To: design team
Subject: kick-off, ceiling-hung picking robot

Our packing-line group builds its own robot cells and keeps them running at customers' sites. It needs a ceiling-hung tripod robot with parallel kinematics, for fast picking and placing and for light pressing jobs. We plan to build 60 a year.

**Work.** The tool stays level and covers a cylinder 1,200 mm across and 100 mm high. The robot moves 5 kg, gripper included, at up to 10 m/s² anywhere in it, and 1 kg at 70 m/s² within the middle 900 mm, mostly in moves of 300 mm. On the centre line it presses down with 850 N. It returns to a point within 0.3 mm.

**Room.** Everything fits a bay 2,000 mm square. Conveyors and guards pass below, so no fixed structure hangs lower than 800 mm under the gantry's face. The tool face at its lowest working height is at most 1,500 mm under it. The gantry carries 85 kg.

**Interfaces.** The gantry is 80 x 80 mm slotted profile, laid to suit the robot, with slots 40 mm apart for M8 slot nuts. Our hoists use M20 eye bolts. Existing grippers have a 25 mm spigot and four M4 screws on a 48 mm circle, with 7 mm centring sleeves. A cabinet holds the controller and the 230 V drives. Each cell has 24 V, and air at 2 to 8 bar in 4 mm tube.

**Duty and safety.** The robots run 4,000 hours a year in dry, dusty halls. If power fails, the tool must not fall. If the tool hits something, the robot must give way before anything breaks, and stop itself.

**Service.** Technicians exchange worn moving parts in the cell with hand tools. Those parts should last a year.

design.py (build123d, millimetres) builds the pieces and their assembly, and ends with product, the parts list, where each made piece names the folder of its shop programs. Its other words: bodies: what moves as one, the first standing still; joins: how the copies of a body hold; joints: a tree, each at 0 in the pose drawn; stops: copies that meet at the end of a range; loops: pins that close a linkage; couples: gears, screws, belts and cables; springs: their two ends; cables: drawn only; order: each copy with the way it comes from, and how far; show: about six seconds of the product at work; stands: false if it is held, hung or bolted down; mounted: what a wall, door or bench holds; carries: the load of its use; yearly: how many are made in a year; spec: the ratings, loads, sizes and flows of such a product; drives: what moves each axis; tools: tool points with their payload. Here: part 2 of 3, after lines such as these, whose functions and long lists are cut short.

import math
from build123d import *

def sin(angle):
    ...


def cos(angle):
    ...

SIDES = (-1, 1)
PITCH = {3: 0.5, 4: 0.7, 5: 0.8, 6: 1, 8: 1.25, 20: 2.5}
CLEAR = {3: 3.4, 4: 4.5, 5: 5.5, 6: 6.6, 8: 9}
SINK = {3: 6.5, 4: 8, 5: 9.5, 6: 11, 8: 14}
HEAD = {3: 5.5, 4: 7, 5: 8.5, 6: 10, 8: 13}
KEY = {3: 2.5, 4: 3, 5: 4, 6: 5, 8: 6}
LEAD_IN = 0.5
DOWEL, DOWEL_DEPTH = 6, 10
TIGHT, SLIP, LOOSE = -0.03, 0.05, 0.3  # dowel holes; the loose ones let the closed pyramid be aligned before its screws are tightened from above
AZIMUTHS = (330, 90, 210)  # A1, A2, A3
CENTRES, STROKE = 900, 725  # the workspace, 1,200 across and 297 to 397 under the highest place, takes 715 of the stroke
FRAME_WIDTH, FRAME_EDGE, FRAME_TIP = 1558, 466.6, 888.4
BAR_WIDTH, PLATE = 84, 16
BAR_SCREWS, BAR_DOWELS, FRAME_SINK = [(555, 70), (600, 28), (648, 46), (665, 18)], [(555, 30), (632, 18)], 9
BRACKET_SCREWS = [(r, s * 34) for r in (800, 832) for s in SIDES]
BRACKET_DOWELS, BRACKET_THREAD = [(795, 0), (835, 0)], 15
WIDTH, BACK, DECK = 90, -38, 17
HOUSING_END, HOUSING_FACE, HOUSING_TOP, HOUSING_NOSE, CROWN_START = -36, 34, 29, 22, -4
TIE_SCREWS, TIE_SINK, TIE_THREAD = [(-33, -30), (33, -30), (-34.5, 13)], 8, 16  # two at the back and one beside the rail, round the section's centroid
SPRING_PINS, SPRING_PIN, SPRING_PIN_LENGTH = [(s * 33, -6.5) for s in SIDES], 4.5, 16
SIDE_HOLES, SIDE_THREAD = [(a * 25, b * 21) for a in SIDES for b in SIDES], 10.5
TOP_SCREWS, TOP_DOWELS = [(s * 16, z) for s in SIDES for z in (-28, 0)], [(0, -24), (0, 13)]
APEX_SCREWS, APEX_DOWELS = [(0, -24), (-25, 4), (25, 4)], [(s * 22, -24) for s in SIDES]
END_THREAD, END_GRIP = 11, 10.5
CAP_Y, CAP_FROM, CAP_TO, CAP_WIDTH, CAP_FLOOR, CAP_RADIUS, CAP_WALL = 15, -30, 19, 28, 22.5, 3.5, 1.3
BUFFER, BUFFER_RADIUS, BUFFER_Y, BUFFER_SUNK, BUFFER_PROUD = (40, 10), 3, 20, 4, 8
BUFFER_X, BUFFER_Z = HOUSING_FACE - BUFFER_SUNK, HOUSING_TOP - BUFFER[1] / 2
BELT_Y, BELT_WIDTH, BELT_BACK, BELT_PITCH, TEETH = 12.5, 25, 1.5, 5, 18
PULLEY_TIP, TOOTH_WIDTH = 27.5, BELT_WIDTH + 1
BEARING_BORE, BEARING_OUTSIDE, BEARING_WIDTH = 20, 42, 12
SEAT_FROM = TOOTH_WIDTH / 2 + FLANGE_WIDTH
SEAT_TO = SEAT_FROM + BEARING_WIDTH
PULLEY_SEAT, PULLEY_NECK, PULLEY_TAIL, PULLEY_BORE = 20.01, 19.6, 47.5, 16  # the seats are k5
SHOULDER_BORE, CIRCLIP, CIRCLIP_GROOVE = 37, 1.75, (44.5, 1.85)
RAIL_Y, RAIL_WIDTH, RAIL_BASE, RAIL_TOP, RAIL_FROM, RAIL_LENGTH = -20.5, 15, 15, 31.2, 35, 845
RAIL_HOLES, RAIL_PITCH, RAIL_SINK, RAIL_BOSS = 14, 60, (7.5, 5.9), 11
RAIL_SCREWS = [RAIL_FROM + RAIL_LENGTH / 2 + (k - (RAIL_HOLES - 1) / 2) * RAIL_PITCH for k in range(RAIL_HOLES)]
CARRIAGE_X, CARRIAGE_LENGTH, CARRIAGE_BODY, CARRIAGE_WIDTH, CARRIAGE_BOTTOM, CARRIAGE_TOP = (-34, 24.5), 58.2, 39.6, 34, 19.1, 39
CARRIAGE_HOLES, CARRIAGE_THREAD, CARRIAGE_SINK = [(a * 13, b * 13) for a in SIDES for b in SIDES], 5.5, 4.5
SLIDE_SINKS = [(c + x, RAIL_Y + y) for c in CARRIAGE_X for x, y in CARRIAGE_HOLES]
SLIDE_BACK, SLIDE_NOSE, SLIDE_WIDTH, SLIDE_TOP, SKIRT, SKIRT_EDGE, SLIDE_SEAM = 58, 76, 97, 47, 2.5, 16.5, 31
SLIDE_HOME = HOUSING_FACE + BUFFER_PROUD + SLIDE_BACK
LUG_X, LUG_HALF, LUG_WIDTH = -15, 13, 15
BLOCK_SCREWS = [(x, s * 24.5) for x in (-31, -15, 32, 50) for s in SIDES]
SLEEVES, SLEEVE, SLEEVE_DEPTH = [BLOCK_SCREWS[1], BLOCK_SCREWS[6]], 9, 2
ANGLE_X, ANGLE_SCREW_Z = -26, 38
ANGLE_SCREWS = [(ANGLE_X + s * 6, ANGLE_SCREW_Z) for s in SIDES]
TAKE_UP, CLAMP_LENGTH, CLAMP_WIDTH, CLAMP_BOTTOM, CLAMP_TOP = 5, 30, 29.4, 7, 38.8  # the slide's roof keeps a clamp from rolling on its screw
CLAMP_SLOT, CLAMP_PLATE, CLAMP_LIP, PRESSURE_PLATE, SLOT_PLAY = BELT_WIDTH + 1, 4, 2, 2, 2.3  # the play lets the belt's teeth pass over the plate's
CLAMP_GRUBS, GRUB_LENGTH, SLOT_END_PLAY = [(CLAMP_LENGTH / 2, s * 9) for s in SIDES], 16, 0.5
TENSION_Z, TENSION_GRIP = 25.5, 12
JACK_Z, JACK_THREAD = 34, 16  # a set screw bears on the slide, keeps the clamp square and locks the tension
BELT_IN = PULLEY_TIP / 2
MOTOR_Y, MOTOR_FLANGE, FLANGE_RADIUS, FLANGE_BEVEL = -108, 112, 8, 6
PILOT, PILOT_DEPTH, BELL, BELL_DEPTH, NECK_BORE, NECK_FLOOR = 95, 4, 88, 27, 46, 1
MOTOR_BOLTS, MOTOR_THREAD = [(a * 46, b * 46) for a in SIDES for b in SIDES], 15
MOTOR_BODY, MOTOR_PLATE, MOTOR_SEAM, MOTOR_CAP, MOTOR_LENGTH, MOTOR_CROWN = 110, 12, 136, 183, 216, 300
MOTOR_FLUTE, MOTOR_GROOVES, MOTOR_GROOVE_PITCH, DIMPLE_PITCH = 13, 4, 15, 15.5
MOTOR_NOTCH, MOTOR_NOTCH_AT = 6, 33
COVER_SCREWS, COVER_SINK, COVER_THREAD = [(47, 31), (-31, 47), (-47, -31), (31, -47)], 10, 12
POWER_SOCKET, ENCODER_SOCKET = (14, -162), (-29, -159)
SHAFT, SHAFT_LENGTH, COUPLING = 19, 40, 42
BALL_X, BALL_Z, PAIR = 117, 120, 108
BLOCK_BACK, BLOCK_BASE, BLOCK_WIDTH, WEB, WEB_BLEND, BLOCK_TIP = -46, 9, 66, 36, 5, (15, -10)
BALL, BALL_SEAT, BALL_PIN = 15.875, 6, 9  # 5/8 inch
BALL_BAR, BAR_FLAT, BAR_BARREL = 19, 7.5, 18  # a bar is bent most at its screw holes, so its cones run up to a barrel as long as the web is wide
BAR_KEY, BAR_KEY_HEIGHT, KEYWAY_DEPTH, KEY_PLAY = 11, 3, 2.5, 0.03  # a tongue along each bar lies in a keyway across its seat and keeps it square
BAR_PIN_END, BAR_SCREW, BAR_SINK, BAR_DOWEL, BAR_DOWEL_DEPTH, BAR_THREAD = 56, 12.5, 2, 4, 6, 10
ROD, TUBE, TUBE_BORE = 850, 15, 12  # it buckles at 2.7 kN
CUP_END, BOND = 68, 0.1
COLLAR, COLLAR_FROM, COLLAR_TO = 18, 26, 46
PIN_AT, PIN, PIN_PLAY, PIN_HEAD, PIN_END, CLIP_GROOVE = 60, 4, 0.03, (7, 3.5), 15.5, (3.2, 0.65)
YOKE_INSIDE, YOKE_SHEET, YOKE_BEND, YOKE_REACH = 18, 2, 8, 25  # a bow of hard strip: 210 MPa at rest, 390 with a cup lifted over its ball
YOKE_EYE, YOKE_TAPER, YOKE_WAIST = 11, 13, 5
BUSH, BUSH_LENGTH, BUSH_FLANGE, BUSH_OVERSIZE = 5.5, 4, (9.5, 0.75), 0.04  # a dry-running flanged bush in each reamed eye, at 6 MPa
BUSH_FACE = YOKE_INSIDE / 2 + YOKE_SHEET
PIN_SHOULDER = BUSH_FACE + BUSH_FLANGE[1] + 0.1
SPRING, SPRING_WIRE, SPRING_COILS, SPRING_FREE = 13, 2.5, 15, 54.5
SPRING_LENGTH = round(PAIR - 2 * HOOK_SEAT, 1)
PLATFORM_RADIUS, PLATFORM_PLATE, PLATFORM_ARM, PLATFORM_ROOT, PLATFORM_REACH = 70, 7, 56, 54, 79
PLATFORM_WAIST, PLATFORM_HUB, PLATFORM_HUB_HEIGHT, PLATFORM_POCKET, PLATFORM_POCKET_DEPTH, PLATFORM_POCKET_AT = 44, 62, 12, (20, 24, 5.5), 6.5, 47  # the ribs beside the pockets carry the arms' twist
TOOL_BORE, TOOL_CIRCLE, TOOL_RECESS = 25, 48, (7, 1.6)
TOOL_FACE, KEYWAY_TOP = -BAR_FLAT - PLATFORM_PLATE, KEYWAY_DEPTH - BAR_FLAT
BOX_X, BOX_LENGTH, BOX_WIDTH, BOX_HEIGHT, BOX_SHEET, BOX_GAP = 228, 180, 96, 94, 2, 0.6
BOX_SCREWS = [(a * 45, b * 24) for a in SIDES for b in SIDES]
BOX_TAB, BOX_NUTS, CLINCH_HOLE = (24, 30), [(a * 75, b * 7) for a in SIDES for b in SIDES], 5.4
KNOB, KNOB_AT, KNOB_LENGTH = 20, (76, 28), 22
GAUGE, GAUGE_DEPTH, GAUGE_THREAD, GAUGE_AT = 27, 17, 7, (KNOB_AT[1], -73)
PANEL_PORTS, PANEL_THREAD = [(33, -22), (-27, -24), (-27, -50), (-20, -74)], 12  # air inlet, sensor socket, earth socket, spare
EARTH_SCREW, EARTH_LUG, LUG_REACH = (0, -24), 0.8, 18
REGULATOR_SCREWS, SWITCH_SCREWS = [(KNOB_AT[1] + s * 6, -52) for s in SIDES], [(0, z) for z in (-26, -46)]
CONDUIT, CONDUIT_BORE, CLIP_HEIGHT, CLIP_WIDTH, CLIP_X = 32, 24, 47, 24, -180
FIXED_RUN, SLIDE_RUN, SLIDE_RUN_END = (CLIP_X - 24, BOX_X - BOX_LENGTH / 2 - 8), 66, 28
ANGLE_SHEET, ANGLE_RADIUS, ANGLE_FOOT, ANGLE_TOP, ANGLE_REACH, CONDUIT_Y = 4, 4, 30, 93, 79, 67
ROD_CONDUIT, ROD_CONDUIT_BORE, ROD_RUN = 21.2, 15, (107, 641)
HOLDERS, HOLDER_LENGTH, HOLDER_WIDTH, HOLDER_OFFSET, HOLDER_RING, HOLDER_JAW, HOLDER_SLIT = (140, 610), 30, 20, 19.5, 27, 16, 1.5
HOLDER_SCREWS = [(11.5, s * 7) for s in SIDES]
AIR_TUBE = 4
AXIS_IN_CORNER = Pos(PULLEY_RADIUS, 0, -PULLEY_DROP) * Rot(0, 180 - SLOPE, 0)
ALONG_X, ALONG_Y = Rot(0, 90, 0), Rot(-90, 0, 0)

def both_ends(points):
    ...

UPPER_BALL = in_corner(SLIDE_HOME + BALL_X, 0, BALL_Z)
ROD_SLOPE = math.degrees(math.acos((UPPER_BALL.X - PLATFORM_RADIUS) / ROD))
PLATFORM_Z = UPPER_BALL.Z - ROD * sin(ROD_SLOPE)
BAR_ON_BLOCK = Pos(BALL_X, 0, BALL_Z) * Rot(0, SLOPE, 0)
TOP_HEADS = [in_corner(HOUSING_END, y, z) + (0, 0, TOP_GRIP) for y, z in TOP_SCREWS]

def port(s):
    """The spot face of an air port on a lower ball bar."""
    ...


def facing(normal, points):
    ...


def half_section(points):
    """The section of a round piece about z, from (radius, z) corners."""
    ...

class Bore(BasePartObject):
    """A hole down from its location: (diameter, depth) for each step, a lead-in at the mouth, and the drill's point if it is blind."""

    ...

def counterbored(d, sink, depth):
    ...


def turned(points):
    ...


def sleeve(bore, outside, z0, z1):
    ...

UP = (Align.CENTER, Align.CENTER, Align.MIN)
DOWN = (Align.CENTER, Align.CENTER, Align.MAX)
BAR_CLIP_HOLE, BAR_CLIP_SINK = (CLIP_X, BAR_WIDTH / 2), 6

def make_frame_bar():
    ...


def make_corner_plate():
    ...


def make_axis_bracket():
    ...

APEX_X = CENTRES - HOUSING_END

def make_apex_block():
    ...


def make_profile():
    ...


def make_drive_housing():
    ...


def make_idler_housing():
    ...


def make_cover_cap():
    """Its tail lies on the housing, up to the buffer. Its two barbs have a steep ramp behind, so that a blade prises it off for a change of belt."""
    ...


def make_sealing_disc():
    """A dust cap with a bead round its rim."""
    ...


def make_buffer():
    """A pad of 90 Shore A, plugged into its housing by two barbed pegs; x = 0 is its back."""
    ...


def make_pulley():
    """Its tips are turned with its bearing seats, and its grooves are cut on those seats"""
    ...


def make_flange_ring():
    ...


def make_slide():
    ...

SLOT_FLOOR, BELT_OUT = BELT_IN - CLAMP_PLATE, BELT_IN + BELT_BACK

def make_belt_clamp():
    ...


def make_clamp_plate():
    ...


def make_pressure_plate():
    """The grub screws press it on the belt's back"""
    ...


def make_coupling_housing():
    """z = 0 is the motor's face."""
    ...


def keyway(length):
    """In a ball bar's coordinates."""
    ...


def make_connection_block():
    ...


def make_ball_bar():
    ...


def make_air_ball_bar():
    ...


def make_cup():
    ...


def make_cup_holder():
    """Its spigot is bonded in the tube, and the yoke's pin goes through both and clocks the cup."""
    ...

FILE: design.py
ROD_END_BORE = TUBE + BOND


def rod_end_outline():
    return [(COLLAR / 2 - LEAD_IN, COLLAR_FROM), (COLLAR / 2, COLLAR_FROM + LEAD_IN), (COLLAR / 2, COLLAR_TO - LEAD_IN), (COLLAR / 2 - LEAD_IN, COLLAR_TO)]


def make_rod_end():
    """A ferrule that keeps the tube's end from splitting."""
    r = ROD_END_BORE / 2
    with BuildPart() as end:
        revolve(half_section([(r, COLLAR_FROM), *rod_end_outline(), (r + LEAD_IN, COLLAR_TO), (r, COLLAR_TO - LEAD_IN)]), Axis.Z)
    return end.part


def yoke_pin_outline():
    """(radius, z) from the head to the tip, without the clip's groove."""
    r, head, top = (PIN - PIN_PLAY) / 2, PIN_HEAD[0] / 2, -PIN_SHOULDER - PIN_HEAD[1]
    return [(head - LEAD_IN, top), (head, top + LEAD_IN), (head, -PIN_SHOULDER), (r, -PIN_SHOULDER), (r, PIN_END - LEAD_IN), (r - LEAD_IN, PIN_END)]


def make_yoke_pin():
    outline = yoke_pin_outline()
    with BuildPart() as pin:
        revolve(half_section([(0, outline[0][1]), *outline, (0, PIN_END)]), Axis.Z)
        add(sleeve(CLIP_GROOVE[0], PIN + 1, PIN_SHOULDER, PIN_SHOULDER + CLIP_GROOVE[1]), mode=Mode.SUBTRACT)
    return pin.part


def channel_section(width, height, sheet, radius):
    """A U of sheet, open toward +y, with its outer bottom face on y = 0 and the inner radius given."""
    with BuildSketch() as section:
        RectangleRounded(width, 2 * height, radius + sheet, align=(Align.CENTER, Align.MIN))
        with Locations((0, sheet)):
            RectangleRounded(width - 2 * sheet, 2 * height, radius, align=(Align.CENTER, Align.MIN), mode=Mode.SUBTRACT)
        Rectangle(width, height, align=(Align.CENTER, Align.MIN), mode=Mode.INTERSECT)
    return section.sketch


def yoke_leg(length):
    """The eye, and the strip that narrows from it toward -x."""
    edge = [(0, YOKE_EYE / 2), (-YOKE_TAPER, YOKE_WAIST / 2), (-length, YOKE_WAIST / 2)]
    with BuildSketch() as leg:
        Polygon(*edge, *[(x, -y) for x, y in reversed(edge)], align=None)
        Circle(YOKE_EYE / 2)
    return leg.sketch


def make_spring_yoke():
    with BuildPart() as yoke:
        extrude(Pos(0, -YOKE_REACH) * channel_section(2 * BUSH_FACE, YOKE_REACH + YOKE_EYE, YOKE_SHEET, YOKE_BEND), amount=YOKE_EYE, both=True)
        extrude(Plane.YZ * yoke_leg(YOKE_REACH + YOKE_SHEET), amount=YOKE_INSIDE, both=True, mode=Mode.INTERSECT)
        with facing((1, 0, 0), [(0, 0, 0)]):
            Hole(BUSH / 2)
    return yoke.part


def make_tension_spring():
    """From the inside of one hook to that of the other; its coils and hooks are left off"""
    with BuildPart() as spring:
        Cylinder(SPRING / 2, SPRING_LENGTH, align=UP)
        Hole(SPRING / 2 - SPRING_WIRE)
    return spring.part


def platform_outline():
    def spot(r, t, a):
        return r * cos(a) - t * sin(a), r * sin(a) + t * cos(a)

    with BuildSketch() as outline:
        with BuildLine():
            for a in (0, 120, 240):
                arm = Polyline(*[spot(r, s * PLATFORM_ARM / 2, a) for r, s in ((PLATFORM_ROOT, -1), (PLATFORM_REACH, -1), (PLATFORM_REACH, 1), (PLATFORM_ROOT, 1))])
                ThreePointArc(arm @ 1, spot(PLATFORM_WAIST, 0, a + 60), spot(PLATFORM_ROOT, -PLATFORM_ARM / 2, a + 120))
        make_face()
        fillet(outline.vertices().sort_by_distance((0, 0, 0))[-6:], 4)
    return outline.sketch


def platform_pockets():
    with BuildSketch() as pockets, PolarLocations(PLATFORM_POCKET_AT, 3):
        RectangleRounded(*PLATFORM_POCKET)
    return pockets.sketch


def make_platform():
    with BuildPart() as platform:
        extrude(Pos(0, 0, TOOL_FACE) * platform_outline(), amount=KEYWAY_TOP - TOOL_FACE, dir=(0, 0, 1))
        with Locations((0, 0, TOOL_FACE)):
            Cylinder(PLATFORM_HUB / 2, PLATFORM_HUB_HEIGHT, align=UP)
        extrude(Pos(0, 0, KEYWAY_TOP) * platform_pockets(), amount=-PLATFORM_POCKET_DEPTH, mode=Mode.SUBTRACT)
        for arm in PolarLocations(PLATFORM_RADIUS, 3):
            extrude(arm * keyway(PLATFORM_ARM), amount=KEYWAY_DEPTH, mode=Mode.SUBTRACT)
        with facing((0, 0, -1), [(0, 0, TOOL_FACE)]):
            Bore((TOOL_BORE, PLATFORM_HUB_HEIGHT), lead=LEAD_IN)
            with PolarLocations(TOOL_CIRCLE / 2, 4, 45):
                Bore(TOOL_RECESS, (4, PLATFORM_HUB_HEIGHT))
        with Locations((0, 0, -BAR_FLAT)), PolarLocations(PLATFORM_RADIUS, 3):
            Bore((BAR_DOWEL + TIGHT, PLATFORM_PLATE), lead=LEAD_IN)
            with Locations(*[(0, s * BAR_SCREW) for s in SIDES]):
                Bore((4, PLATFORM_PLATE))
    return platform.part


# ---------------------------------------------------------------- services

CHASSIS_WIDTH, CHASSIS_HEIGHT = BOX_WIDTH - 2 * BOX_SHEET - 2 * BOX_GAP, BOX_HEIGHT - BOX_SHEET
PANEL_HOLES = [(y, z, PANEL_THREAD + 0.6) for y, z in PANEL_PORTS] + [(y, z, CLEAR[4]) for y, z in REGULATOR_SCREWS + SWITCH_SCREWS] + [(*GAUGE_AT, CLEAR[5])]
GLAND_HOLE, TAB_SHOULDER = CONDUIT + 0.6, 2.5 * BOX_SHEET - CHASSIS_HEIGHT


def make_interface_chassis():
    with BuildPart() as chassis:
        with BuildSketch(Plane.XZ), Locations((0, -CHASSIS_HEIGHT / 2)):
            RectangleRounded(BOX_LENGTH, CHASSIS_HEIGHT, 2 * BOX_SHEET)
            RectangleRounded(BOX_LENGTH - 2 * BOX_SHEET, CHASSIS_HEIGHT - 2 * BOX_SHEET, BOX_SHEET, mode=Mode.SUBTRACT)
            Rectangle(BOX_LENGTH - 2 * BOX_TAB[0], CHASSIS_HEIGHT, align=(Align.CENTER, Align.MAX), mode=Mode.SUBTRACT)
        extrude(amount=CHASSIS_WIDTH / 2, both=True)
        with Locations(*[(0, s * (BOX_TAB[1] + BOX_WIDTH) / 2, TAB_SHOULDER) for s in SIDES]):
            Box(BOX_LENGTH, BOX_WIDTH, BOX_HEIGHT, align=DOWN, mode=Mode.SUBTRACT)
        with Locations(*BOX_SCREWS, EARTH_SCREW):
            Bore((CLEAR[5], BOX_SHEET))
        with facing((0, 0, -1), [(x, y, -CHASSIS_HEIGHT) for x, y in BOX_NUTS]):
            Bore((CLINCH_HOLE, BOX_SHEET))
        for y, z, d in PANEL_HOLES:
            with facing((1, 0, 0), [(BOX_LENGTH / 2, y, z)]):
                Bore((d, BOX_SHEET))
        with facing((-1, 0, 0), [(-BOX_LENGTH / 2, 0, -CLIP_HEIGHT)]):
            Bore((GLAND_HOLE, BOX_SHEET))
    return chassis.part


def make_interface_cover():
    with BuildPart() as cover:
        extrude(Plane.YZ * Pos(0, -BOX_HEIGHT) * channel_section(BOX_WIDTH, BOX_HEIGHT - BOX_GAP, BOX_SHEET, BOX_SHEET), amount=BOX_LENGTH / 2, both=True)
        with Locations(*[(x, y, -CHASSIS_HEIGHT) for x, y in BOX_NUTS]):
            Bore((CLEAR[4], BOX_SHEET))
        with Locations((*KNOB_AT, -CHASSIS_HEIGHT)):
            Bore((KNOB + 1, BOX_SHEET))
    return cover.part


def make_angle_bracket():
    y, t = SLIDE_WIDTH / 2, ANGLE_SHEET
    with BuildPart() as angle:
        with BuildSketch(Plane.YZ.offset(ANGLE_X)) as section:
            Polygon((y, ANGLE_FOOT), (y + t, ANGLE_FOOT), (y + t, ANGLE_TOP - t), (ANGLE_REACH, ANGLE_TOP - t), (ANGLE_REACH, ANGLE_TOP), (y, ANGLE_TOP), align=None)
            fillet(section.vertices().sort_by_distance((y, ANGLE_TOP))[0], ANGLE_RADIUS + t)
            fillet(section.vertices().sort_by_distance((y + t, ANGLE_TOP - t))[0], ANGLE_RADIUS)
        extrude(amount=CLIP_WIDTH / 2, both=True)
        with facing((0, 1, 0), [(x, y + t, z) for x, z in ANGLE_SCREWS]):
            Bore((CLEAR[4], t))
        with Locations((ANGLE_X, CONDUIT_Y, ANGLE_TOP)):
            Bore((CLEAR[5], t))
    return angle.part


def make_tubing_holder():
    with BuildPart() as holder:
        with BuildSketch():
            with Locations(((HOLDER_JAW - HOLDER_OFFSET) / 2, 0)):
                RectangleRounded(HOLDER_JAW + HOLDER_OFFSET, HOLDER_WIDTH, 2)
            with Locations((-HOLDER_OFFSET, 0)):
                Circle(HOLDER_RING / 2)
                Circle(ROD_CONDUIT / 2, mode=Mode.SUBTRACT)
            Circle(TUBE / 2, mode=Mode.SUBTRACT)
            with Locations((HOLDER_JAW, 0)):
                Rectangle(HOLDER_JAW + HOLDER_OFFSET, HOLDER_SLIT, align=(Align.MAX, Align.CENTER), mode=Mode.SUBTRACT)
        extrude(amount=HOLDER_LENGTH / 2, both=True)
        with facing((0, -1, 0), [(x, -HOLDER_WIDTH / 2, z) for x, z in HOLDER_SCREWS]):
            Bore((CLEAR[3], HOLDER_WIDTH / 2), (2.3, HOLDER_WIDTH))
    return holder.part


# ---------------------------------------------------------------- bought: servo motor, with z = 0 at its flange and its sockets on -y

STATOR, AIR_GAP, STATOR_FROM, STATOR_TO = 96, 58, -36, -110
FRONT_BEARING, REAR_BEARING = (20, 47, -18, -4), (15, 35, -147, -136)  # bore, outside, from, to
BRAKE, ENCODER, COVER_ROOM = (68, -172, -150), (46, -202, -180), 92  # outside, from, to
LEAD_WAY = (14, -40)


def motor_section(grooved=True):
    with BuildSketch() as section:
        Rectangle(MOTOR_BODY, MOTOR_BODY)
        with GridLocations(MOTOR_BODY, MOTOR_BODY, 2, 2):
            RectangleRounded(36, 36, MOTOR_FLUTE, mode=Mode.SUBTRACT)
        if grooved:
            with PolarLocations(MOTOR_BODY / 2, 4), GridLocations(1, MOTOR_GROOVE_PITCH, 1, MOTOR_GROOVES):
                Rectangle(2.4, 1.6, mode=Mode.SUBTRACT)
    return section.sketch


def make_motor_housing():
    with BuildPart() as housing:
        with BuildSketch():
            RectangleRounded(MOTOR_FLANGE, MOTOR_FLANGE, FLANGE_RADIUS)
        extrude(amount=-MOTOR_PLATE)
        chamfer(housing.faces().sort_by(Axis.Z)[-1].edges(), 0.8)
        extrude(motor_section(), amount=-MOTOR_SEAM)
        with PolarLocations(MOTOR_FLANGE / 2, 4), Locations((0, MOTOR_NOTCH_AT, -MOTOR_PLATE / 2)):
            Box(MOTOR_NOTCH, MOTOR_NOTCH, MOTOR_NOTCH, mode=Mode.SUBTRACT)
        Cylinder(PILOT / 2 - 0.015, PILOT_DEPTH - 0.5, align=UP)
        with Locations((0, 0, PILOT_DEPTH)):
            Bore((SHAFT + 2, PILOT_DEPTH - FRONT_BEARING[3]), (FRONT_BEARING[1], PILOT_DEPTH - FRONT_BEARING[2]), (STATOR, PILOT_DEPTH + MOTOR_SEAM))
        with Locations(*MOTOR_BOLTS):
            Bore((CLEAR[8], MOTOR_PLATE))
        with facing((0, 0, -1), [(x, y, -MOTOR_SEAM) for x, y in COVER_SCREWS]):
            Bore((4, COVER_THREAD))
    return housing.part


def make_motor_cover():
    with BuildPart() as cover:
        extrude(Pos(0, 0, -MOTOR_SEAM) * motor_section(), amount=MOTOR_SEAM - MOTOR_CAP)
        extrude(Pos(0, 0, -MOTOR_CAP) * motor_section(grooved=False), amount=MOTOR_CAP - MOTOR_LENGTH)
        with Locations((0, 0, MOTOR_CROWN - MOTOR_LENGTH)):
            Sphere(MOTOR_CROWN, rotation=(90, 0, 0), mode=Mode.INTERSECT)
        with BuildSketch(Plane.XY.offset(-MOTOR_SEAM), Plane.XY.offset(-MOTOR_CAP)):  # seams
            Rectangle(MOTOR_FLANGE, MOTOR_FLANGE)
            Rectangle(MOTOR_BODY - 1.6, MOTOR_BODY - 1.6, mode=Mode.SUBTRACT)
        extrude(amount=-0.8, mode=Mode.SUBTRACT)
        with BuildSketch(Plane.XY.offset(-MOTOR_LENGTH)), PolarLocations(MOTOR_BODY / 2, 4), GridLocations(1, MOTOR_GROOVE_PITCH, 1, MOTOR_GROOVES + 1):
            Rectangle(4, 3)
        extrude(amount=26, mode=Mode.SUBTRACT)
        dimples = [p.position for p in GridLocations(DIMPLE_PITCH, DIMPLE_PITCH, 6, 6) if p.position.length < 50]
        with Locations(*[(p.X, p.Y, p.length**2 / (2 * MOTOR_CROWN) - MOTOR_LENGTH - 1) for p in dimples]):
            Cone(3.4, 1, 2.6, align=UP, mode=Mode.SUBTRACT)
        with facing((0, 0, -1), [(x, y, -MOTOR_LENGTH) for x, y in COVER_SCREWS]):
            counterbored(4, COVER_SINK, MOTOR_LENGTH - MOTOR_SEAM)
        with Locations((0, 0, -MOTOR_SEAM)):
            Bore((REAR_BEARING[1], -MOTOR_SEAM - REAR_BEARING[2]), (REAR_BEARING[0] + 6, -MOTOR_SEAM - BRAKE[2]), (COVER_ROOM, -MOTOR_SEAM - ENCODER[1]))
            with Locations(LEAD_WAY):
                Bore((10, 16))
        with facing((0, -1, 0), [(x, -MOTOR_BODY / 2, z) for x, z in (POWER_SOCKET, ENCODER_SOCKET)]):
            Bore((12, 26))
    return cover.part


def make_motor_stator():
    r, gap = STATOR / 2, AIR_GAP / 2
    return turned([(gap, STATOR_FROM), (gap + 3, STATOR_FROM + 12), (r - 9, STATOR_FROM + 12), (r - 6, STATOR_FROM), (r, STATOR_FROM),
                   (r, STATOR_TO), (r - 6, STATOR_TO), (r - 9, STATOR_TO - 12), (gap + 3, STATOR_TO - 12), (gap, STATOR_TO)])


def make_motor_rotor():
    front, rear, magnets = FRONT_BEARING[0] / 2 - 0.02, REAR_BEARING[0] / 2 - 0.02, AIR_GAP / 2 - 0.8
    return turned([(0, SHAFT_LENGTH), (SHAFT / 2 - 1, SHAFT_LENGTH), (SHAFT / 2, SHAFT_LENGTH - 1), (SHAFT / 2, 0), (front, 0), (front, FRONT_BEARING[2] - 0.05), (13, FRONT_BEARING[2] - 0.05), (13, STATOR_FROM),
                   (magnets, STATOR_FROM), (magnets, STATOR_TO), (10, STATOR_TO), (10, REAR_BEARING[3] + 0.05), (rear, REAR_BEARING[3] + 0.05), (rear, ENCODER[1] + 6), (0, ENCODER[1] + 6)])


def make_motor_brake():
    r, z0, z1 = BRAKE[0] / 2, BRAKE[1], BRAKE[2]
    return turned([(8, z0), (r, z0), (r, z1 - 8), (r - 4, z1 - 8), (r - 4, z1 - 4), (r, z1 - 4), (r, z1), (8, z1)])


def make_motor_encoder():
    return turned([(0, ENCODER[1]), (ENCODER[0] / 2, ENCODER[1]), (ENCODER[0] / 2, ENCODER[2]), (7.6, ENCODER[2]), (7.6, ENCODER[1] + 5), (0, ENCODER[1] + 5)])


SOCKET_HEIGHT, SOCKET_REACH = 31, 42


def socket_flange(size, pitch, head):
    """A square foot, with the heads of its four screws."""
    with BuildPart(mode=Mode.PRIVATE) as foot:
        with BuildSketch():
            RectangleRounded(size, size, 3)
        extrude(amount=4)
        with Locations((0, 0, 4)), GridLocations(pitch, pitch, 2, 2):
            Cylinder(head / 2, 1.5, align=UP)
    return foot.part


def make_power_socket():
    """Angled M23 socket; its mouth points to +y."""
    with BuildPart() as socket:
        add(socket_flange(28, 20, 5))
        Cylinder(11, SOCKET_HEIGHT, align=UP)
        with Locations((0, 0, SOCKET_HEIGHT)):
            add(turned([(0, -13), (11, -13), (12, -12), (12, 26), (13, 26), (13, 29), (11.5, 29), (11.5, SOCKET_REACH), (0, SOCKET_REACH)]), rotation=(-90, 0, 0))
        with facing((0, 1, 0), [(0, SOCKET_REACH, SOCKET_HEIGHT)]):
            Bore((20, 12))
        Cylinder(6, 20, align=UP, mode=Mode.SUBTRACT)
    return socket.part


def make_socket_insert():
    """Three phases, earth, two temperature and two brake contacts, and the key."""
    with BuildPart() as insert:
        Cylinder(10, 10, align=UP)
        with Locations((0, 0, 10)):
            with PolarLocations(6, 8):
                Bore((2.2, 6))
            with Locations((10, 0)):
                Box(3, 2, 12, mode=Mode.SUBTRACT)
    return insert.part


def make_encoder_socket():
    with BuildPart() as socket:
        add(socket_flange(20, 14, 3.8))
        revolve(half_section([(0, 0), (7.5, 0), (7.5, 14), (6, 14), (6, 26), (0, 26)]), Axis.Z)
        with Locations((0, 0, 26)):
            Bore((9.5, 8))
        Cylinder(5, 10, align=UP, mode=Mode.SUBTRACT)
    return socket.part


# ---------------------------------------------------------------- bought: coupling, in the motor's coordinates

HUB_FROM, JAWS_FROM, JAWS_TO, HUB_TO, HUB_SCREW = 10, 38, 52, 61, (14.5, 17)
MANDREL_FROM = BELT_Y - PULLEY_TAIL - MOTOR_Y


def sectors(start, count, angle):
    with BuildSketch() as jaws:
        with PolarLocations(0, count, start):
            Polygon((0, 0), (COUPLING, -COUPLING * sin(angle / 2) / cos(angle / 2)), (COUPLING, COUPLING * sin(angle / 2) / cos(angle / 2)), align=None)
        Circle(COUPLING / 2, mode=Mode.INTERSECT)
        Circle(13, mode=Mode.SUBTRACT)
    return jaws.sketch


def make_clamping_hub():
    with BuildPart() as hub:
        add(sleeve(SHAFT, COUPLING, HUB_FROM, JAWS_FROM))
        extrude(Pos(0, 0, JAWS_FROM) * sectors(30, 3, 34), amount=JAWS_TO - JAWS_FROM - 1, dir=(0, 0, 1))
        with Locations((0, COUPLING / 2, HUB_FROM)):
            Box(1.5, COUPLING, 18, align=UP, mode=Mode.SUBTRACT)
        with facing((1, 0, 0), [(COUPLING / 2, *HUB_SCREW)]):
            Bore((SINK[5], COUPLING / 2 - 6), (CLEAR[5], COUPLING / 2), (5, COUPLING))
    return hub.part


def make_spider():
    with BuildPart() as spider:
        add(sleeve(SHAFT + 1, 26, JAWS_FROM, JAWS_TO))
        extrude(Pos(0, 0, JAWS_FROM) * sectors(0, 6, 26), amount=JAWS_TO - JAWS_FROM, dir=(0, 0, 1))
    return spider.part


def make_expanding_hub():
    r = PULLEY_BORE / 2 + 0.01
    with BuildPart() as hub:
        revolve(half_section([(0, JAWS_TO), (COUPLING / 2, JAWS_TO), (COUPLING / 2, HUB_TO), (PULLEY_NECK / 2, HUB_TO), (PULLEY_NECK / 2, MANDREL_FROM), (r, MANDREL_FROM), (r, MANDREL_FROM + 24), (r - 1, MANDREL_FROM + 25), (0, MANDREL_FROM + 25)]), Axis.Z)
        extrude(Pos(0, 0, JAWS_TO) * sectors(90, 3, 34), amount=JAWS_TO - JAWS_FROM - 1, dir=(0, 0, -1))
        with facing((0, 0, -1), [(0, 0, JAWS_TO)]):
            Bore((SINK[6], 8), (CLEAR[6], 28), (6, MANDREL_FROM + 25 - JAWS_TO))
    return hub.part


# ---------------------------------------------------------------- bought: guide, belt, rods and services


def rail_section(play=0):
    with BuildSketch(Plane.YZ) as section:
        with Locations((0, (RAIL_BASE + RAIL_TOP) / 2)):
            Rectangle(RAIL_WIDTH + 2 * play, RAIL_TOP - RAIL_BASE + 2 * play)
        with Locations(*[(s * RAIL_WIDTH / 2, RAIL_TOP - 6.5) for s in SIDES]):
            RegularPolygon(2.5 - 1.5 * play, 4, mode=Mode.SUBTRACT)
    return section.sketch


def make_rail():
    with BuildPart() as rail:
        extrude(rail_section(), amount=RAIL_LENGTH)
        with Locations(*[(x - RAIL_FROM, 0, RAIL_TOP) for x in RAIL_SCREWS]):
            Bore(RAIL_SINK, (CLEAR[4], RAIL_TOP - RAIL_BASE))
    return rail.part


def make_carriage():
    """Each end cap has a flush grease nipple; the outer ones are reached at the slide's two ends."""
    with BuildPart() as carriage:
        with Locations((0, 0, CARRIAGE_BOTTOM)):
            Box(CARRIAGE_BODY, CARRIAGE_WIDTH, CARRIAGE_TOP - CARRIAGE_BOTTOM, align=UP)
            Box(CARRIAGE_LENGTH, CARRIAGE_WIDTH - 1, CARRIAGE_TOP - CARRIAGE_BOTTOM - 0.5, align=UP)
        extrude(rail_section(0.03), amount=CARRIAGE_LENGTH, both=True, mode=Mode.SUBTRACT)
        with Locations(*[(x, y, CARRIAGE_TOP) for x, y in CARRIAGE_HOLES]):
            Bore((4, CARRIAGE_THREAD))
        for s in SIDES:
            with facing((s, 0, 0), [(s * CARRIAGE_LENGTH / 2, 0, CARRIAGE_TOP - 4)]):
                Bore((1.5, 3), lead=1)
    return carriage.part


def make_belt():
    """The corded back, drawn as one loop; its two ends lie in the clamps. Its teeth are left off"""
    with BuildPart() as belt:
        with BuildSketch(Plane.XZ), Locations((CENTRES / 2, 0)):
            SlotCenterToCenter(CENTRES, PULLEY_TIP + 2 * BELT_BACK)
            SlotCenterToCenter(CENTRES, PULLEY_TIP, mode=Mode.SUBTRACT)
        extrude(amount=BELT_WIDTH / 2, both=True)
    return belt.part


def make_ball():
    with BuildPart() as ball:
        Sphere(BALL / 2)
        split(bisect_by=Plane.XY.offset(-BALL_SEAT))
        with facing((0, 0, -1), [(0, 0, -BALL_SEAT)]):
            Bore((BALL_PIN, BALL_SEAT + BAR_PIN_END - PAIR / 2), (2, BALL))
    return ball.part


def make_rod_tube():
    with BuildPart() as tube:
        add(sleeve(TUBE_BORE, TUBE, COLLAR_FROM, ROD - COLLAR_FROM))
        with facing((1, 0, 0), [(0, 0, PIN_AT), (0, 0, ROD - PIN_AT)]):
            Hole(PIN / 2 + 0.05)
    return tube.part


def make_yoke_bush():
    """Its flange stands on z = 0. Its ends take the thrust of the pin's head and clip, and of the rod."""
    (flange, thick), r = BUSH_FLANGE, (BUSH + BUSH_OVERSIZE) / 2
    end = thick - BUSH_LENGTH
    return turned([(PIN / 2, end), (r - 0.2, end), (r, end + 0.3), (r, 0), (flange / 2, 0), (flange / 2, thick), (PIN / 2, thick)])


def make_conduit(outside, bore, length):
    """Corrugated, with a rib every 6 mm."""
    ribs = [(outside / 2 - dr, k * 6 + dz) for k in range(round(length / 6)) for dr, dz in ((0, 0), (0, 3.4), (1.8, 3.9), (1.8, 5.5))]
    return turned([(bore / 2, 0), *ribs, (outside / 2 - 1.8, length), (bore / 2, length)])


def make_conduit_clip():
    """Stands on z = 0; the conduit runs along x."""
    with BuildPart() as clip:
        with BuildSketch(Plane.YZ):
            Rectangle(22, CLIP_HEIGHT, align=(Align.CENTER, Align.MIN))
            with Locations((0, CLIP_HEIGHT)):
                Circle(CONDUIT / 2 + 2.5)
                Circle(CONDUIT / 2, mode=Mode.SUBTRACT)
        extrude(amount=CLIP_WIDTH / 2, both=True)
        with facing((0, 0, -1), [(0, 0, 0)]):
            Bore((5, 15))
        with facing((0, 1, 0), [(0, 0, 24)]):
            Hole(2.5)
    return clip.part


def make_nut(d, across, height):
    with BuildPart() as nut:
        with BuildSketch():
            RegularPolygon(across / 2, 6, major_radius=False)
            Circle(d / 2, mode=Mode.SUBTRACT)
        extrude(amount=height)
    return nut.part


def make_gland():
    """M32 x 1.5 conduit fitting; its thread points to -z."""
    with BuildPart() as gland:
        add(make_nut(CONDUIT_BORE, 44, 8))
        revolve(half_section([(CONDUIT_BORE / 2, -11), (CONDUIT / 2, -11), (CONDUIT / 2, 0), (20.5, 0), (20.5, 22), (18.5, 25), (CONDUIT / 2, 25), (CONDUIT / 2, 8), (CONDUIT_BORE / 2, 8)]), Axis.Z)
    return gland.part


def make_panel_fitting(outside, proud, mouth, bore):
    """An M12 x 1 bulkhead part, with its thread pointing to -z."""
    with BuildPart() as fitting:
        with BuildSketch():
            RegularPolygon(8, 6, major_radius=False)
        extrude(amount=3)
        Cylinder(outside / 2, proud, align=UP)
        Cylinder(PANEL_THREAD / 2, 10, align=DOWN)
        if mouth:
            with Locations((0, 0, proud)):
                Bore((mouth, proud - 2), (bore, proud + 10))
    return fitting.part


WALL_X = BOX_LENGTH / 2 - BOX_SHEET
REGULATOR_PORTS = [(KNOB_AT[0] - 20, KNOB_AT[1], z) for z in (-52, -74)]
SWITCH_PORTS = [(WALL_X - 48, 0, z) for z in (-24, -36, -48)]  # lead, air out, air in

def make_regulator():
    with BuildPart() as regulator:
        with Locations((*KNOB_AT, -44)):
            Box(2 * (WALL_X - KNOB_AT[0]), 24, 40, align=DOWN)
            Cylinder(KNOB / 2, BOX_HEIGHT + KNOB_LENGTH - 44, align=DOWN)
        chamfer(regulator.edges().group_by(Axis.Z)[0], 1)
        with facing((-1, 0, 0), REGULATOR_PORTS):
            Cylinder(5, 10, align=DOWN)
            Bore((AIR_TUBE, 10))
        with facing((1, 0, 0), [(WALL_X, y, z) for y, z in REGULATOR_SCREWS]):
            Bore((4, 8))
        with facing((1, 0, 0), [(WALL_X, *GAUGE_AT)]):
            Bore((5, GAUGE_THREAD))
    return regulator.part


def make_gauge():
    """Its M5 stem points to -z, and its window lies behind a bezel."""
    r = GAUGE / 2
    return turned([(0, -GAUGE_THREAD), (2.5, -GAUGE_THREAD), (2.5, 0), (r - 1, 0), (r, 1), (r, GAUGE_DEPTH - 1), (r - 1, GAUGE_DEPTH), (r - 2, GAUGE_DEPTH), (r - 2, GAUGE_DEPTH - 1), (0, GAUGE_DEPTH - 1)])


def make_pressure_switch():
    with BuildPart() as switch:
        with Locations((WALL_X - 20, 0, -36)):
            Box(40, 16, 38)
        with facing((-1, 0, 0), SWITCH_PORTS):
            Cylinder(4.5, 10, align=DOWN)
            Bore((AIR_TUBE, 10))
        with facing((1, 0, 0), [(WALL_X, y, z) for y, z in SWITCH_SCREWS]):
            Bore((4, 8))
    return switch.part


THROTTLE = 23


def make_throttle():
    """Its stem points to -z, and its setting screw to +x."""
    with BuildPart() as throttle:
        Cylinder(AIR_TUBE / 2, 10, align=DOWN)
        Cylinder(4.5, THROTTLE, align=UP)
        with facing((1, 0, 0), [(0, 0, THROTTLE / 3)]):
            Cylinder(3, 14, align=UP)
        with Locations((0, 0, THROTTLE)):
            Bore((AIR_TUBE, 10), (1.5, THROTTLE + 10))
    return throttle.part


def make_earth_lug():
    """Its barrel points to +x."""
    with BuildPart() as lug:
        with BuildSketch():
            Circle(5)
            Rectangle(LUG_REACH, 4, align=(Align.MIN, Align.CENTER))
            Circle(5.3 / 2, mode=Mode.SUBTRACT)
        extrude(amount=EARTH_LUG)
        with facing((1, 0, 0), [(LUG_REACH, 0, 2.5)]):
            Cylinder(2.4, 9, align=DOWN)
            Bore((3, 8))
    return lug.part


TEE_HEIGHT, TEE_HALF = 10, 9


def make_air_tee():
    """Push-in tee with an M5 hollow screw, pointing to -z."""
    with BuildPart() as tee:
        Cylinder(2.5, 4, align=DOWN)
        Cylinder(4, TEE_HEIGHT + 5, align=UP)
        with Locations((0, 0, TEE_HEIGHT)):
            Cylinder(3.6, 2 * TEE_HALF, rotation=(90, 0, 0))
            Cylinder(AIR_TUBE / 2, 2 * TEE_HALF, rotation=(90, 0, 0), mode=Mode.SUBTRACT)
            Bore((2, TEE_HEIGHT + 4))
    return tee.part


def make_tube_plug():
    return turned([(0, -6), (AIR_TUBE / 2, -6), (AIR_TUBE / 2, 0), (3, 0), (3, 4), (0, 4)])


# ---------------------------------------------------------------- standard parts


def make_screw(d, length):
    with BuildPart() as screw:
        r, head = d / 2, HEAD[d] / 2
        revolve(half_section([(0, -length), (r - 0.12 * d, -length), (r, 0.12 * d - length), (r, 0), (head, 0), (head, 0.9 * d), (0.9 * head, d), (0, d)]), Axis.Z)
        with BuildSketch(Plane.XY.offset(d)):
            RegularPolygon(KEY[d] / 2, 6, major_radius=False)
        extrude(amount=-0.55 * d, mode=Mode.SUBTRACT)
    return screw.part


def make_button_screw():
    with BuildPart() as screw:
        revolve(half_section([(0, -8), (1.55, -8), (2, -7.5), (2, 0), (3.8, 0), (3.8, 0.35), (3.4, 0.9), (1.6, 2.2), (0, 2.2)]), Axis.Z)
        with BuildSketch(Plane.XY.offset(2.2)):
            RegularPolygon(1.25, 6, major_radius=False)
        extrude(amount=-1.3, mode=Mode.SUBTRACT)
    return screw.part


def make_tapping_screw():
    return turned([(0, -19), (0.3, -19), (1.45, -16.7), (1.45, 0), (2.75, 0), (2.75, 1.4), (1.8, 2.4), (0, 2.4)])


def make_grub_screw(d, length):
    with BuildPart() as screw:
        revolve(half_section([(0, -length), (0.38 * d, -length), (d / 2, 0.12 * d - length), (d / 2, 0), (0, 0)]), Axis.Z)
        with BuildSketch():
            RegularPolygon(d / 4, 6, major_radius=False)
        extrude(amount=-0.46 * d, mode=Mode.SUBTRACT)
    return screw.part


def make_dowel(d, length):
    c = d / 10
    return turned([(0, 0), (d / 2 - c, 0), (d / 2, c), (d / 2, length - c), (d / 2 - c, length), (0, length)])


def make_spring_pin():
    r, half = SPRING_PIN / 2, SPRING_PIN_LENGTH / 2
    with BuildPart() as pin:
        revolve(half_section([(r - 1, -half), (r - 0.4, -half), (r, 0.7 - half), (r, half - 0.7), (r - 0.4, half), (r - 1, half)]), Axis.Z)
        with Locations((r, 0)):
            Box(2 * r, 0.6, 2 * half, mode=Mode.SUBTRACT)
    return pin.part


def make_circlip():
    with BuildPart() as clip:
        with BuildSketch():
            Circle(CIRCLIP_GROOVE[0] / 2)
            with Locations((1, 0)):
                Circle(19, mode=Mode.SUBTRACT)
            with PolarLocations(18.9, 2, -18, 72):
                Circle(3)
                Circle(1.25, mode=Mode.SUBTRACT)
            Rectangle(BEARING_OUTSIDE, 7, align=(Align.MIN, Align.CENTER), mode=Mode.SUBTRACT)
        extrude(amount=CIRCLIP)
    return clip.part


def make_e_clip():
    with BuildPart() as clip:
        with BuildSketch():
            Circle(3.5)
            Circle(CLIP_GROOVE[0] / 2, mode=Mode.SUBTRACT)
            Rectangle(4, 2.7, align=(Align.MIN, Align.CENTER), mode=Mode.SUBTRACT)
        extrude(amount=0.6)
    return clip.part


def make_clinch_nut():
    return turned([(2, -0.9), (CLINCH_HOLE / 2, -0.9), (CLINCH_HOLE / 2, 0), (3.95, 0), (3.95, 2), (2, 2)])


# ---------------------------------------------------------------- where everything stands


def on(place, point, normal):
    return place * Location(Plane(point, z_dir=normal))


X, Y, Z = Vector(1, 0, 0), Vector(0, 1, 0), Vector(0, 0, 1)
FLIP = Rot(0, 180, 0)
TOP = Pos(0, 0, -PLATFORM_Z - TOOL_FACE)
CORNERS = [TOP * Rot(0, 0, a) for a in AZIMUTHS]
BARS = [TOP * Rot(0, 0, a + 150) * Pos(0, -FRAME_EDGE) for a in AZIMUTHS]  # the first lies between A1 and A2
AXES = [c * AXIS_IN_CORNER for c in CORNERS]
ENDS = [(a * Pos(x, 0, 0), way) for a in AXES for x, way in ((0, 1), (CENTRES, -1))]  # each end housing, and the way to its profile
PULLEYS = [e * Pos(0, BELT_Y, 0) * ALONG_Y for e, _ in ENDS]
CAPS = [e * Pos(0, CAP_Y, CAP_FLOOR) * Rot(0, 0, 90 - 90 * way) for e, way in ENDS]
BUFFERS = [e * Pos(way * BUFFER_X, BUFFER_Y, BUFFER_Z) * Rot(0, 0, 90 - 90 * way) for e, way in ENDS]
MOTORS = [a * Pos(0, MOTOR_Y, 0) * ALONG_Y for a in AXES]
SOCKETS = [[m * Pos(x, -MOTOR_BODY / 2, z) * Rot(90, 0, 0) for m in MOTORS] for x, z in (POWER_SOCKET, ENCODER_SOCKET)]
SLIDES = [a * Pos(SLIDE_HOME, 0, 0) for a in AXES]
CLAMPS = [s * Pos(LUG_X, BELT_Y, 0) * Rot(0, 0, turn) * Pos(LUG_HALF + gap, 0, 0) for s in SLIDES for turn, gap in ((180, 0), (0, TAKE_UP))]  # the upper clamp is fixed, the lower one tensions
PLATFORM = TOP * Pos(0, 0, PLATFORM_Z) * Rot(0, 0, AZIMUTHS[0])
UPPER_BARS = [s * BAR_ON_BLOCK for s in SLIDES]
LOWER_BARS = [c * Pos(PLATFORM_RADIUS, 0, PLATFORM_Z) for c in CORNERS]
PAIRS = [c * Pos(UPPER_BALL) * Rot(0, -90 - ROD_SLOPE, 0) for c in CORNERS]
RODS = [p * Pos(0, s * PAIR / 2, 0) * Rot(0, 0, 90 - 90 * s) for p in PAIRS for s in SIDES]
ROD_ENDS = [r * end for r in RODS for end in (Pos(), Pos(0, 0, ROD) * FLIP)]
PINS = [e * Pos(0, 0, PIN_AT) for e in ROD_ENDS]
SPRINGS = [p * Pos(0, -SPRING_LENGTH / 2, z) * ALONG_Y for p in PAIRS for z in (PIN_AT, ROD - PIN_AT)]
TEES = [b * port(s) for b in LOWER_BARS for s in SIDES]
BOX = BARS[0] * Pos(BOX_X, BAR_WIDTH / 2, -PLATE)
GLAND = on(BOX, (-BOX_LENGTH / 2, 0, -CLIP_HEIGHT), -X)
FRAME_CLIP = BARS[0] * Pos(*BAR_CLIP_HOLE, -PLATE) * FLIP
SLIDE_CLIP = SLIDES[0] * Pos(ANGLE_X, CONDUIT_Y, ANGLE_TOP)
EARTH = BOX * Pos(*EARTH_SCREW, -BOX_SHEET) * Rot(180, 0, 0)
PANEL = [on(BOX, (BOX_LENGTH / 2, y, z), X) for y, z in PANEL_PORTS]

if __name__ == "__main__":
    frame_bar, corner_plate, bracket, profile = make_frame_bar(), make_corner_plate(), make_axis_bracket(), make_profile()
    drive_housing, idler_housing, cap, disc, buffer = make_drive_housing(), make_idler_housing(), make_cover_cap(), make_sealing_disc(), make_buffer()
    pulley, flange_ring, circlip, belt, rail, carriage = make_pulley(), make_flange_ring(), make_circlip(), make_belt(), make_rail(), make_carriage()
    inner_ring, outer_ring = sleeve(BEARING_BORE, 27, 0, BEARING_WIDTH), sleeve(27.5, BEARING_OUTSIDE, 0, BEARING_WIDTH)
    slide, belt_clamp, clamp_plate, pressure_plate, block = make_slide(), make_belt_clamp(), make_clamp_plate(), make_pressure_plate(), make_connection_block()
    coupling_housing, clamping_hub, spider, expanding_hub = make_coupling_housing(), make_clamping_hub(), make_spider(), make_expanding_hub()
    motor_housing, motor_cover, stator, rotor = make_motor_housing(), make_motor_cover(), make_motor_stator(), make_motor_rotor()
    front_bearing, rear_bearing, brake, encoder = sleeve(*FRONT_BEARING), sleeve(*REAR_BEARING), make_motor_brake(), make_motor_encoder()
    power_socket, socket_insert, encoder_socket = make_power_socket(), make_socket_insert(), make_encoder_socket()
    ball_bar, air_ball_bar, ball, cup, cup_holder, rod_end, tube = make_ball_bar(), make_air_ball_bar(), make_ball(), make_cup(), make_cup_holder(), make_rod_end(), make_rod_tube()
    yoke, yoke_bush, yoke_pin, e_clip, spring = make_spring_yoke(), make_yoke_bush(), make_yoke_pin(), make_e_clip(), make_tension_spring()
    holder, conduit_clip, tee, panel_nut = make_tubing_holder(), make_conduit_clip(), make_air_tee(), make_nut(PANEL_THREAD, 16, 4)
    m8x20, m8x25, m6x20, m6x35, m5x75, m5x45, m5x25, m5x20, m5x16, m5x12, m4x80, m4x22, m4x20, m4x12, m4x8 = (
        make_screw(*size) for size in ((8, 20), (8, 25), (6, 20), (6, 35), (5, 75), (5, 45), (5, 25), (5, 20), (5, 16), (5, 12), (4, 80), (4, 22), (4, 20), (4, 12), (4, 8)))
    button, tapping, grub, clinch = make_button_screw(), make_tapping_screw(), make_grub_screw(5, GRUB_LENGTH), make_clinch_nut()
    dowel, bar_dowel, spring_pin = make_dowel(DOWEL, 2 * DOWEL_DEPTH), make_dowel(BAR_DOWEL, 2 * BAR_DOWEL_DEPTH), make_spring_pin()
    centring_sleeve = sleeve(6.4, SLEEVE - 0.01, 0.1 - SLEEVE_DEPTH, SLEEVE_DEPTH - 0.1)
    assembly = Compound(children=[
        *[b * frame_bar for b in BARS],  # Frame bar
        *[c * Pos(0, 0, -PLATE) * corner_plate for c in CORNERS],  # Corner plate
        *[c * bracket for c in CORNERS],  # Axis bracket
        CORNERS[0] * make_apex_block(),  # Apex block-1
        *[b * Pos(x, y, -FRAME_SINK) * m8x20 for b in BARS for x, y in both_ends(BAR_SCREWS)],  # Frame screw
        *[c * Pos(r, t, -PLATE - FRAME_SINK) * m8x20 for c in CORNERS for r, t in BRACKET_SCREWS],  # Frame screw
        *[b * Pos(x, y, -PLATE - DOWEL_DEPTH) * dowel for b in BARS for x, y in both_ends(BAR_DOWELS)],  # Dowel
        *[c * Pos(r, t, -2 * PLATE - DOWEL_DEPTH) * dowel for c in CORNERS for r, t in BRACKET_DOWELS],  # Dowel
        *[on(a, (HOUSING_END - DOWEL_DEPTH, y, z), X) * dowel for a in AXES for y, z in TOP_DOWELS],  # Dowel
        *[on(a, (APEX_X - DOWEL_DEPTH, y, z), X) * dowel for a in AXES for y, z in APEX_DOWELS],  # Dowel
        *[c * Pos(head) * m6x35 for c in CORNERS for head in TOP_HEADS],  # Bracket screw
        *[on(a, (APEX_X + END_GRIP, y, z), X) * m6x20 for a in AXES for y, z in APEX_SCREWS],  # Apex screw
        *[a * Pos(HOUSING_FACE, 0, 0) * profile for a in AXES],  # Profile
        *[a * Pos(RAIL_FROM, RAIL_Y, 0) * rail for a in AXES],  # Rail
        *[a * Pos(x, RAIL_Y, RAIL_TOP - RAIL_SINK[1]) * m4x20 for a in AXES for x in RAIL_SCREWS],  # Rail screw
        *[a * drive_housing for a in AXES],  # Drive housing
        *[a * Pos(CENTRES, 0, 0) * idler_housing for a in AXES],  # Idler housing
        *[on(e, (way * (HOUSING_END + TIE_SINK), y, z), -way * X) * m5x75 for e, way in ENDS for y, z in TIE_SCREWS],  # Tie screw
        *[on(e, (way * HOUSING_FACE, y, z), X) * spring_pin for e, way in ENDS for y, z in SPRING_PINS],  # Spring pin
        *[c * cap for c in CAPS],  # Cover cap
        *[b * buffer for b in BUFFERS],  # Buffer
        *[on(a, (x, s * WIDTH / 2, 0), s * Y) * disc for a in AXES for x, s in ((0, 1), (CENTRES, 1), (CENTRES, -1))],  # Sealing disc
        *[p * pulley for p in PULLEYS],  # Pulley
        *[p * turn * Pos(0, 0, TOOTH_WIDTH / 2) * flange_ring for p in PULLEYS for turn in (FLIP, Pos())],  # Flange ring
        *[p * Pos(0, 0, z) * inner_ring for p in PULLEYS for z in (-SEAT_TO, SEAT_FROM)],  # Bearing inner ring
        *[p * Pos(0, 0, z) * outer_ring for p in PULLEYS for z in (-SEAT_TO, SEAT_FROM)],  # Bearing outer ring
        *[p * Pos(0, 0, SEAT_TO + 0.05) * circlip for p in PULLEYS],  # Circlip
        *[a * Pos(0, BELT_Y, 0) * belt for a in AXES],  # Belt
        *[s * slide for s in SLIDES],  # Slide
        *[s * Pos(x, RAIL_Y, 0) * carriage for s in SLIDES for x in CARRIAGE_X],  # Carriage
        *[s * Pos(x, y, SLIDE_TOP - CARRIAGE_SINK) * m4x8 for s in SLIDES for x, y in SLIDE_SINKS],  # Carriage screw
        *[c * belt_clamp for c in CLAMPS],  # Belt clamp
        *[c * Pos(0, 0, BELT_IN) * clamp_plate for c in CLAMPS],  # Clamp plate
        *[c * Pos(0, 0, BELT_OUT) * pressure_plate for c in CLAMPS],  # Pressure plate
        *[c * Pos(x, y, BELT_OUT + PRESSURE_PLATE + GRUB_LENGTH) * grub for c in CLAMPS for x, y in CLAMP_GRUBS],  # Grub screw
        *[on(c, (TENSION_GRIP, 0, TENSION_Z), X) * m5x25 for c in CLAMPS],  # Tension screw
        *[on(c, (GRUB_LENGTH - TAKE_UP, 0, JACK_Z), X) * grub for c in CLAMPS[1::2]],  # Locking screw
        *[m * coupling_housing for m in MOTORS],  # Coupling housing
        *[m * Pos(x, y, BELL_DEPTH) * FLIP * m5x45 for m in MOTORS for x, y in SIDE_HOLES],  # Flange screw
        *[m * expanding_hub for m in MOTORS],  # Expanding hub
        *[m * Pos(0, 0, JAWS_TO + 8) * FLIP * m6x35 for m in MOTORS],  # Mandrel screw
        *[m * spider for m in MOTORS],  # Spider
        *[m * clamping_hub for m in MOTORS],  # Clamping hub
        *[on(m, (6, *HUB_SCREW), X) * m5x16 for m in MOTORS],  # Hub screw
        *[m * motor_housing for m in MOTORS],  # Motor housing
        *[m * motor_cover for m in MOTORS],  # Motor cover
        *[m * Pos(x, y, COVER_SINK - MOTOR_LENGTH) * FLIP * m4x80 for m in MOTORS for x, y in COVER_SCREWS],  # Cover screw
        *[m * stator for m in MOTORS],  # Motor stator
        *[m * rotor for m in MOTORS],  # Motor rotor
        *[m * front_bearing for m in MOTORS],  # Motor front bearing
        *[m * rear_bearing for m in MOTORS],  # Motor rear bearing
        *[m * brake for m in MOTORS],  # Motor brake
        *[m * encoder for m in MOTORS],  # Motor encoder
        *[s * power_socket for s in SOCKETS[0]],  # Power socket
        *[on(s, (0, SOCKET_REACH - 12, SOCKET_HEIGHT), Y) * socket_insert for s in SOCKETS[0]],  # Socket insert
        *[s * encoder_socket for s in SOCKETS[1]],  # Encoder socket
        *[m * Pos(x, y, -MOTOR_PLATE) * FLIP * m8x25 for m in MOTORS for x, y in MOTOR_BOLTS],  # Motor screw
        *[s * block for s in SLIDES],  # Connection block
        *[s * Pos(x, y, SLIDE_TOP) * centring_sleeve for s in SLIDES for x, y in SLEEVES],  # Centring sleeve
        *[s * Pos(x, y, SLIDE_TOP + BLOCK_BASE) * m5x16 for s in SLIDES for x, y in BLOCK_SCREWS],  # Block screw
        *[b * ball_bar for b in UPPER_BARS],  # Ball bar
        *[b * air_ball_bar for b in LOWER_BARS],  # Air ball bar
        *[on(b, (0, s * PAIR / 2, 0), s * Y) * ball for b in UPPER_BARS + LOWER_BARS for s in SIDES],  # Ball
        *[b * Pos(0, s * BAR_SCREW, BALL_BAR / 2 - BAR_SINK) * m4x22 for b in UPPER_BARS + LOWER_BARS for s in SIDES],  # Ball bar screw
        *[b * Pos(0, 0, -BAR_FLAT - BAR_DOWEL_DEPTH) * bar_dowel for b in UPPER_BARS + LOWER_BARS],  # Ball bar dowel
        *[r * tube for r in RODS],  # Rod
        *[e * rod_end for e in ROD_ENDS],  # Rod end
        *[e * cup_holder for e in ROD_ENDS],  # Cup holder
        *[e * ALONG_Y * cup for e in ROD_ENDS],  # Cup
        *[p * yoke for p in PINS],  # Spring yoke
        *[on(p, (s * BUSH_FACE, 0, 0), s * X) * yoke_bush for p in PINS for s in SIDES],  # Yoke bush
        *[p * ALONG_X * yoke_pin for p in PINS],  # Yoke pin
        *[p * ALONG_X * Pos(0, 0, PIN_SHOULDER + 0.02) * e_clip for p in PINS],  # E-clip
        *[s * spring for s in SPRINGS],  # Tension spring
        PLATFORM * make_platform(),  # Platform-1
        *[t * tee for t in TEES],  # Air tee
        on(TEES[2], (0, -TEE_HALF, TEE_HEIGHT), -Y) * make_tube_plug(),  # Tube plug-1
        BOX * make_interface_chassis(),  # Interface chassis-1
        BOX * make_interface_cover(),  # Interface cover-1
        *[BOX * Pos(x, y, -BOX_SHEET) * FLIP * m5x12 for x, y in BOX_SCREWS],  # Chassis screw
        *[BOX * Pos(x, y, BOX_SHEET - CHASSIS_HEIGHT) * clinch for x, y in BOX_NUTS],  # Clinch nut
        *[BOX * Pos(x, y, -BOX_HEIGHT) * FLIP * button for x, y in BOX_NUTS],  # Button screw
        *[on(BOX, (BOX_LENGTH / 2, y, z), X) * button for y, z in REGULATOR_SCREWS + SWITCH_SCREWS],  # Button screw
        BOX * make_regulator(),  # Regulator-1
        on(BOX, (BOX_LENGTH / 2, *GAUGE_AT), X) * make_gauge(),  # Pressure gauge-1
        BOX * make_pressure_switch(),  # Pressure switch-1
        BOX * Pos(SWITCH_PORTS[2]) * Rot(180, 0, 0) * Rot(0, -90, 0) * make_throttle(),  # Throttle-1
        PANEL[0] * make_panel_fitting(12, 22, AIR_TUBE, AIR_TUBE),  # Air inlet-1
        PANEL[1] * make_panel_fitting(12, 12, 8.5, 4),  # Sensor socket-1
        PANEL[2] * make_panel_fitting(14, 6, 4, 3),  # Earth socket-1
        PANEL[3] * make_panel_fitting(14, 6, 0, 0),  # Blanking plug-1
        EARTH * make_earth_lug(),  # Earth lug-1
        EARTH * Pos(0, 0, EARTH_LUG) * m5x12,  # Earth screw-1
        *[p * Pos(0, 0, -BOX_SHEET - 4) * panel_nut for p in PANEL],  # Panel nut
        GLAND * make_gland(),  # Conduit fitting-1
        GLAND * Pos(0, 0, -BOX_SHEET - 6) * make_nut(CONDUIT, 41, 6),  # Fitting nut-1
        GLAND * Pos(0, 0, 8) * make_conduit(CONDUIT, CONDUIT_BORE, FIXED_RUN[1] - FIXED_RUN[0]),  # Frame conduit-1
        *[c * conduit_clip for c in (FRAME_CLIP, SLIDE_CLIP)],  # Conduit clip
        BARS[0] * Pos(*BAR_CLIP_HOLE, -BAR_CLIP_SINK) * m5x20,  # Clip screw-1
        SLIDES[0] * make_angle_bracket(),  # Angle bracket-1
        *[on(SLIDES[0], (x, SLIDE_WIDTH / 2 + ANGLE_SHEET, z), Y) * m4x12 for x, z in ANGLE_SCREWS],  # Angle screw
        SLIDE_CLIP * Pos(0, 0, -ANGLE_SHEET) * FLIP * m5x16,  # Block screw-25
        on(SLIDES[0], (SLIDE_RUN_END, CONDUIT_Y, ANGLE_TOP + CLIP_HEIGHT), -X) * make_conduit(CONDUIT, CONDUIT_BORE, SLIDE_RUN),  # Slide conduit-1
        RODS[1] * Pos(-HOLDER_OFFSET, 0, ROD_RUN[0]) * make_conduit(ROD_CONDUIT, ROD_CONDUIT_BORE, ROD_RUN[1] - ROD_RUN[0]),  # Rod conduit-1
        *[RODS[1] * Pos(0, 0, at) * holder for at in HOLDERS],  # Tubing holder
        *[on(RODS[1], (x, -HOLDER_WIDTH / 2, at + z), -Y) * tapping for at in HOLDERS for x, z in HOLDER_SCREWS],  # Holder screw
    ])


# ---------------------------------------------------------------- the product


def at(place, x=0, y=0, z=0):
    return [round(v, 4) for v in (place * Pos(x, y, z)).position]


def way(place, direction):
    return [round(v, 6) for v in (place * Pos(direction)).position - place.position]


def some(name, i, count=1, after=0):
    """The i-th set of so many copies."""
    return [f"{name}-{after + i * count + k + 1}" for k in range(count)]


def one(name, i):
    return f"{name}-{i + 1}"


def put(copies, place=None, direction=None, travel=0):
    step = {"put": [copies] if isinstance(copies, str) else copies}
    return step | {"from": way(place, direction), "travel": travel} if travel else step


def group(name, steps, place, direction, travel):
    return [{"group": name, "steps": steps}, put("@" + name, place, direction, travel)]


def joined(copies, other, how):
    return [[copy, other, how] for copy in copies]


def made(folder, material, finish):
    return {"folder": folder, "material": material, "finish": finish}


def bought(name, material, finish, grams, **more):
    return {"bought": name, "material": material, "finish": finish, "grams": grams, **more}


def thread(d, start, end, male=False, pitch=None):
    return {"male": male, "d": d, "pitch": pitch or PITCH[d], "from": list(start), "to": list(end)}


NAMES = ("A1", "A2", "A3")
MOTOR_PARTS = ("Motor housing", "Motor cover", "Motor stator", "Motor rotor", "Motor front bearing", "Motor rear bearing", "Motor brake", "Motor encoder", "Power socket", "Socket insert", "Encoder socket")
FEED = TEETH * BELT_PITCH
bodies, joins, joints, stops, loops, couples, springs, drives, cables = {"frame": []}, [], [], [], [], [], [], [], []


def pulley_set(e):
    return [one("Pulley", e), *some("Flange ring", e, 2), *some("Bearing inner ring", e, 2)]


def ball_bar_set(name, i, b):
    return [one(name, i), *some("Ball", b, 2), *some("Ball bar screw", b, 2), one("Ball bar dowel", b)]
